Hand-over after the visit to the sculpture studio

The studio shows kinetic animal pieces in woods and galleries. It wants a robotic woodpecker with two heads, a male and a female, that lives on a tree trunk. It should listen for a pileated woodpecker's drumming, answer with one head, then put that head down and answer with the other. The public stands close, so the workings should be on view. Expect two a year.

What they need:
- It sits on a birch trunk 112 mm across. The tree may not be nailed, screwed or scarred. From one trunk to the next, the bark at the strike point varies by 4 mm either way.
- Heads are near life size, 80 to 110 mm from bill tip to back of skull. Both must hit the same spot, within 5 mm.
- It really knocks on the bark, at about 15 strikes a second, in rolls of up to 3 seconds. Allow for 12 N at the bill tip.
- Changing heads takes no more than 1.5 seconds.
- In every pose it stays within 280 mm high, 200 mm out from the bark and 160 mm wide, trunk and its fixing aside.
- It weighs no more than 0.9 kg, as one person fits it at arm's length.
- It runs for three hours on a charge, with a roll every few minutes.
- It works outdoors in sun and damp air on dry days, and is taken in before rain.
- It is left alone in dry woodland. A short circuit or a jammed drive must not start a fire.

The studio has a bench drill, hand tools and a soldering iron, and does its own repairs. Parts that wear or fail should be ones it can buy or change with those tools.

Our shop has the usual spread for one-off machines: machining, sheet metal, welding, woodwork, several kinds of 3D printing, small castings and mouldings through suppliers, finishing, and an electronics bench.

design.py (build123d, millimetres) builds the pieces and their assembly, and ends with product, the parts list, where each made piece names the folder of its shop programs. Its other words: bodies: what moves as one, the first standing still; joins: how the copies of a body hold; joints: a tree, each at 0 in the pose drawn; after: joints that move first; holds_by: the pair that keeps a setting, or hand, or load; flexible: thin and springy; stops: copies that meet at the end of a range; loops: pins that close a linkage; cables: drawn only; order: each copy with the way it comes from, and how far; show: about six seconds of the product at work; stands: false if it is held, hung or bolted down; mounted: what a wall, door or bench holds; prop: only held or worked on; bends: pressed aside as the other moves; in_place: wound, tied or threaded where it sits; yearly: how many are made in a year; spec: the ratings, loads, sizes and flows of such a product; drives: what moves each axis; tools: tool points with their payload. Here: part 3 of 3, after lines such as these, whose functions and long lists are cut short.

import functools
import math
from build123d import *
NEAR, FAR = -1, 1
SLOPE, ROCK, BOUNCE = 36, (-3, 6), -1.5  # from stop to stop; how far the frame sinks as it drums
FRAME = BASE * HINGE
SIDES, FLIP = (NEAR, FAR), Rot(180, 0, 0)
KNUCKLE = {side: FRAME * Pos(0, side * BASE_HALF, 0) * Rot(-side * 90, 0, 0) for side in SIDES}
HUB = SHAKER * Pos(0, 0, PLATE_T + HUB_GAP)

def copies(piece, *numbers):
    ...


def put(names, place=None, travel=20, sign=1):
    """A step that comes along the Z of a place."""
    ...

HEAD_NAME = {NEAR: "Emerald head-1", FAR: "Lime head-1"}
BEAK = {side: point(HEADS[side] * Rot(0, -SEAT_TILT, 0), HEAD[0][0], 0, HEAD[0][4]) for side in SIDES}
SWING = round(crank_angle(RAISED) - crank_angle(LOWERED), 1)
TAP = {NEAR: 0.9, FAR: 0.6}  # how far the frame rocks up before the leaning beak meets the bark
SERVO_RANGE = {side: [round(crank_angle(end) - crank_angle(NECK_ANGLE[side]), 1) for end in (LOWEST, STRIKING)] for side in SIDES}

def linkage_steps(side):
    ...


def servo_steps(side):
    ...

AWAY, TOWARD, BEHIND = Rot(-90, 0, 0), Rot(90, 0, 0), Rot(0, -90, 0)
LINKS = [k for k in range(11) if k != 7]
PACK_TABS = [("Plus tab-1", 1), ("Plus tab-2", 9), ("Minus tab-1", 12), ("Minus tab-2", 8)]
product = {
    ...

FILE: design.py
    "order": [
        put(["Base-1"]),
        *[put([f"Hinge insert-{n}"], KNUCKLE[side]) for n, side in enumerate(SIDES, 1)],
        put(copies("Bark pad", 1, 2), BEHIND),
        put(["Buffer-1"], FRAME),
        *[put([name], AWAY) for name in ("Microphone boot-1", "Microphone-1", "Windscreen-1")],
        {"group": "frame", "steps": [
            put(["Frame-1"]),
            put(copies("Neck nut", 1, 2), FRAME, 12, -1),
            *[put([f"Bush-{n}"], KNUCKLE[side], 8, -1) for n, side in enumerate(SIDES, 1)],
            put(["Rest nut-1"], FRAME, 20, -1), put(["Rest screw-1"], FRAME, 35), put(["Rest foot-1"], FRAME, 10, -1),
            put(["Gearbox-1", "Motor can-1", "Motor end cap-1", "Motor shaft-1"], TOWARD, 40), put(copies("Screw", *range(15, 19)), AWAY),
            put(["Hall switch-1"], AWAY),
            {"group": "rotor", "steps": [
                put(["Weight arm-1"]), put(["Weight-1"], TOWARD), put(["Weight screw-1"], AWAY),
                put(["Weight hub-1"], TOWARD), put(copies("Long screw", 5, 6), AWAY), put(["Magnet-1"], HUB * Rot(0, -90, 0))]},
            put(["@rotor"], AWAY, 30), put(["Screw-19"], AWAY), put(["Set screw-1"], HUB * Rot(0, 90, 0)),
            *servo_steps(NEAR), *servo_steps(FAR), {"put": ["Plate tie-1"], "in_place": "tied"}, *linkage_steps(NEAR), *linkage_steps(FAR)]},
        put(["@frame"], FRAME, 40),
        *[put([f"Hinge screw-{n}"], KNUCKLE[side]) for n, side in enumerate(SIDES, 1)],
        {"group": "pack", "steps": [
            put(["Cell-1"]), *[put([f"Cell-{k}"], TOWARD, 50) for k in range(2, 13)],
            put([f"Cell link-{n}" for n, k in enumerate(LINKS, 1) if k % 2 == 0], AWAY, 10),
            put([f"Cell link-{n}" for n, k in enumerate(LINKS, 1) if k % 2], TOWARD, 10), put([tab for tab, _ in PACK_TABS], TOWARD, 10),
            put([f"Link cover-{n}" for n, k in enumerate(LINKS, 1) if k % 2 == 0], AWAY, 10),
            put([f"Link cover-{n}" for n, k in enumerate(LINKS, 1) if k % 2], TOWARD, 10), put([tab.replace("tab", "cover") for tab, _ in PACK_TABS], TOWARD, 10),
            put(["Pack fuse-1"], FLIP, 10), {"put": [tab.replace("tab", "potting") for tab, _ in PACK_TABS], "in_place": "poured"}]},
        put(["@pack"], TOWARD, 60),
        {"put": ["Battery band-1"], "in_place": "threaded"},
        put(["Controller board-1"], AWAY), put(copies("Board screw", 3, 4), AWAY),
        {"put": ["Band tie-1", "Board tie-1"], "in_place": "tied"},
        put(["Driver board-1"], TOWARD), put(copies("Board screw", 1, 2), TOWARD),
        put(["Trunk-1"], BEHIND, 40),
        put(["Buckle socket-1", "Buckle plug-1"], BEHIND),
        {"put": ["Strap-1"], "in_place": "threaded"},
    ],
    "show": [
        {"move": {"far servo": SERVO_RANGE[FAR][1]}, "seconds": 0.2},
        *[{"move": {"shaker": 180 * k, "rock": TAP[FAR] if k % 2 else BOUNCE}, "seconds": 0.12, "steady": True} for k in range(1, 12)],
        {"move": {"shaker": 2160, "rock": 0}, "seconds": 0.12},
        {"move": {"far servo": -SWING}, "seconds": 0.8},
        {"move": {"near servo": SERVO_RANGE[NEAR][1]}, "seconds": 0.8},
        *[{"move": {"shaker": 180 * k, "rock": TAP[NEAR] if k % 2 else BOUNCE / 2}, "seconds": 0.12, "steady": True} for k in range(13, 22)],
        {"move": {"shaker": 3960, "rock": 0}, "seconds": 0.12},
        {"move": {"near servo": 0}, "seconds": 0.8},
        {"move": {"far servo": 0}, "seconds": 0.8},
    ],
    "stands": False,
    "mounted": ["Trunk-1"],
    "spec": {"grams": 700, "volts": 14.4, "use": "outdoor", "loads": [{"on": HEAD_NAME[FAR], "newtons": 12, "way": [1, 0, 0], "at": BEAK[FAR]}]},
}
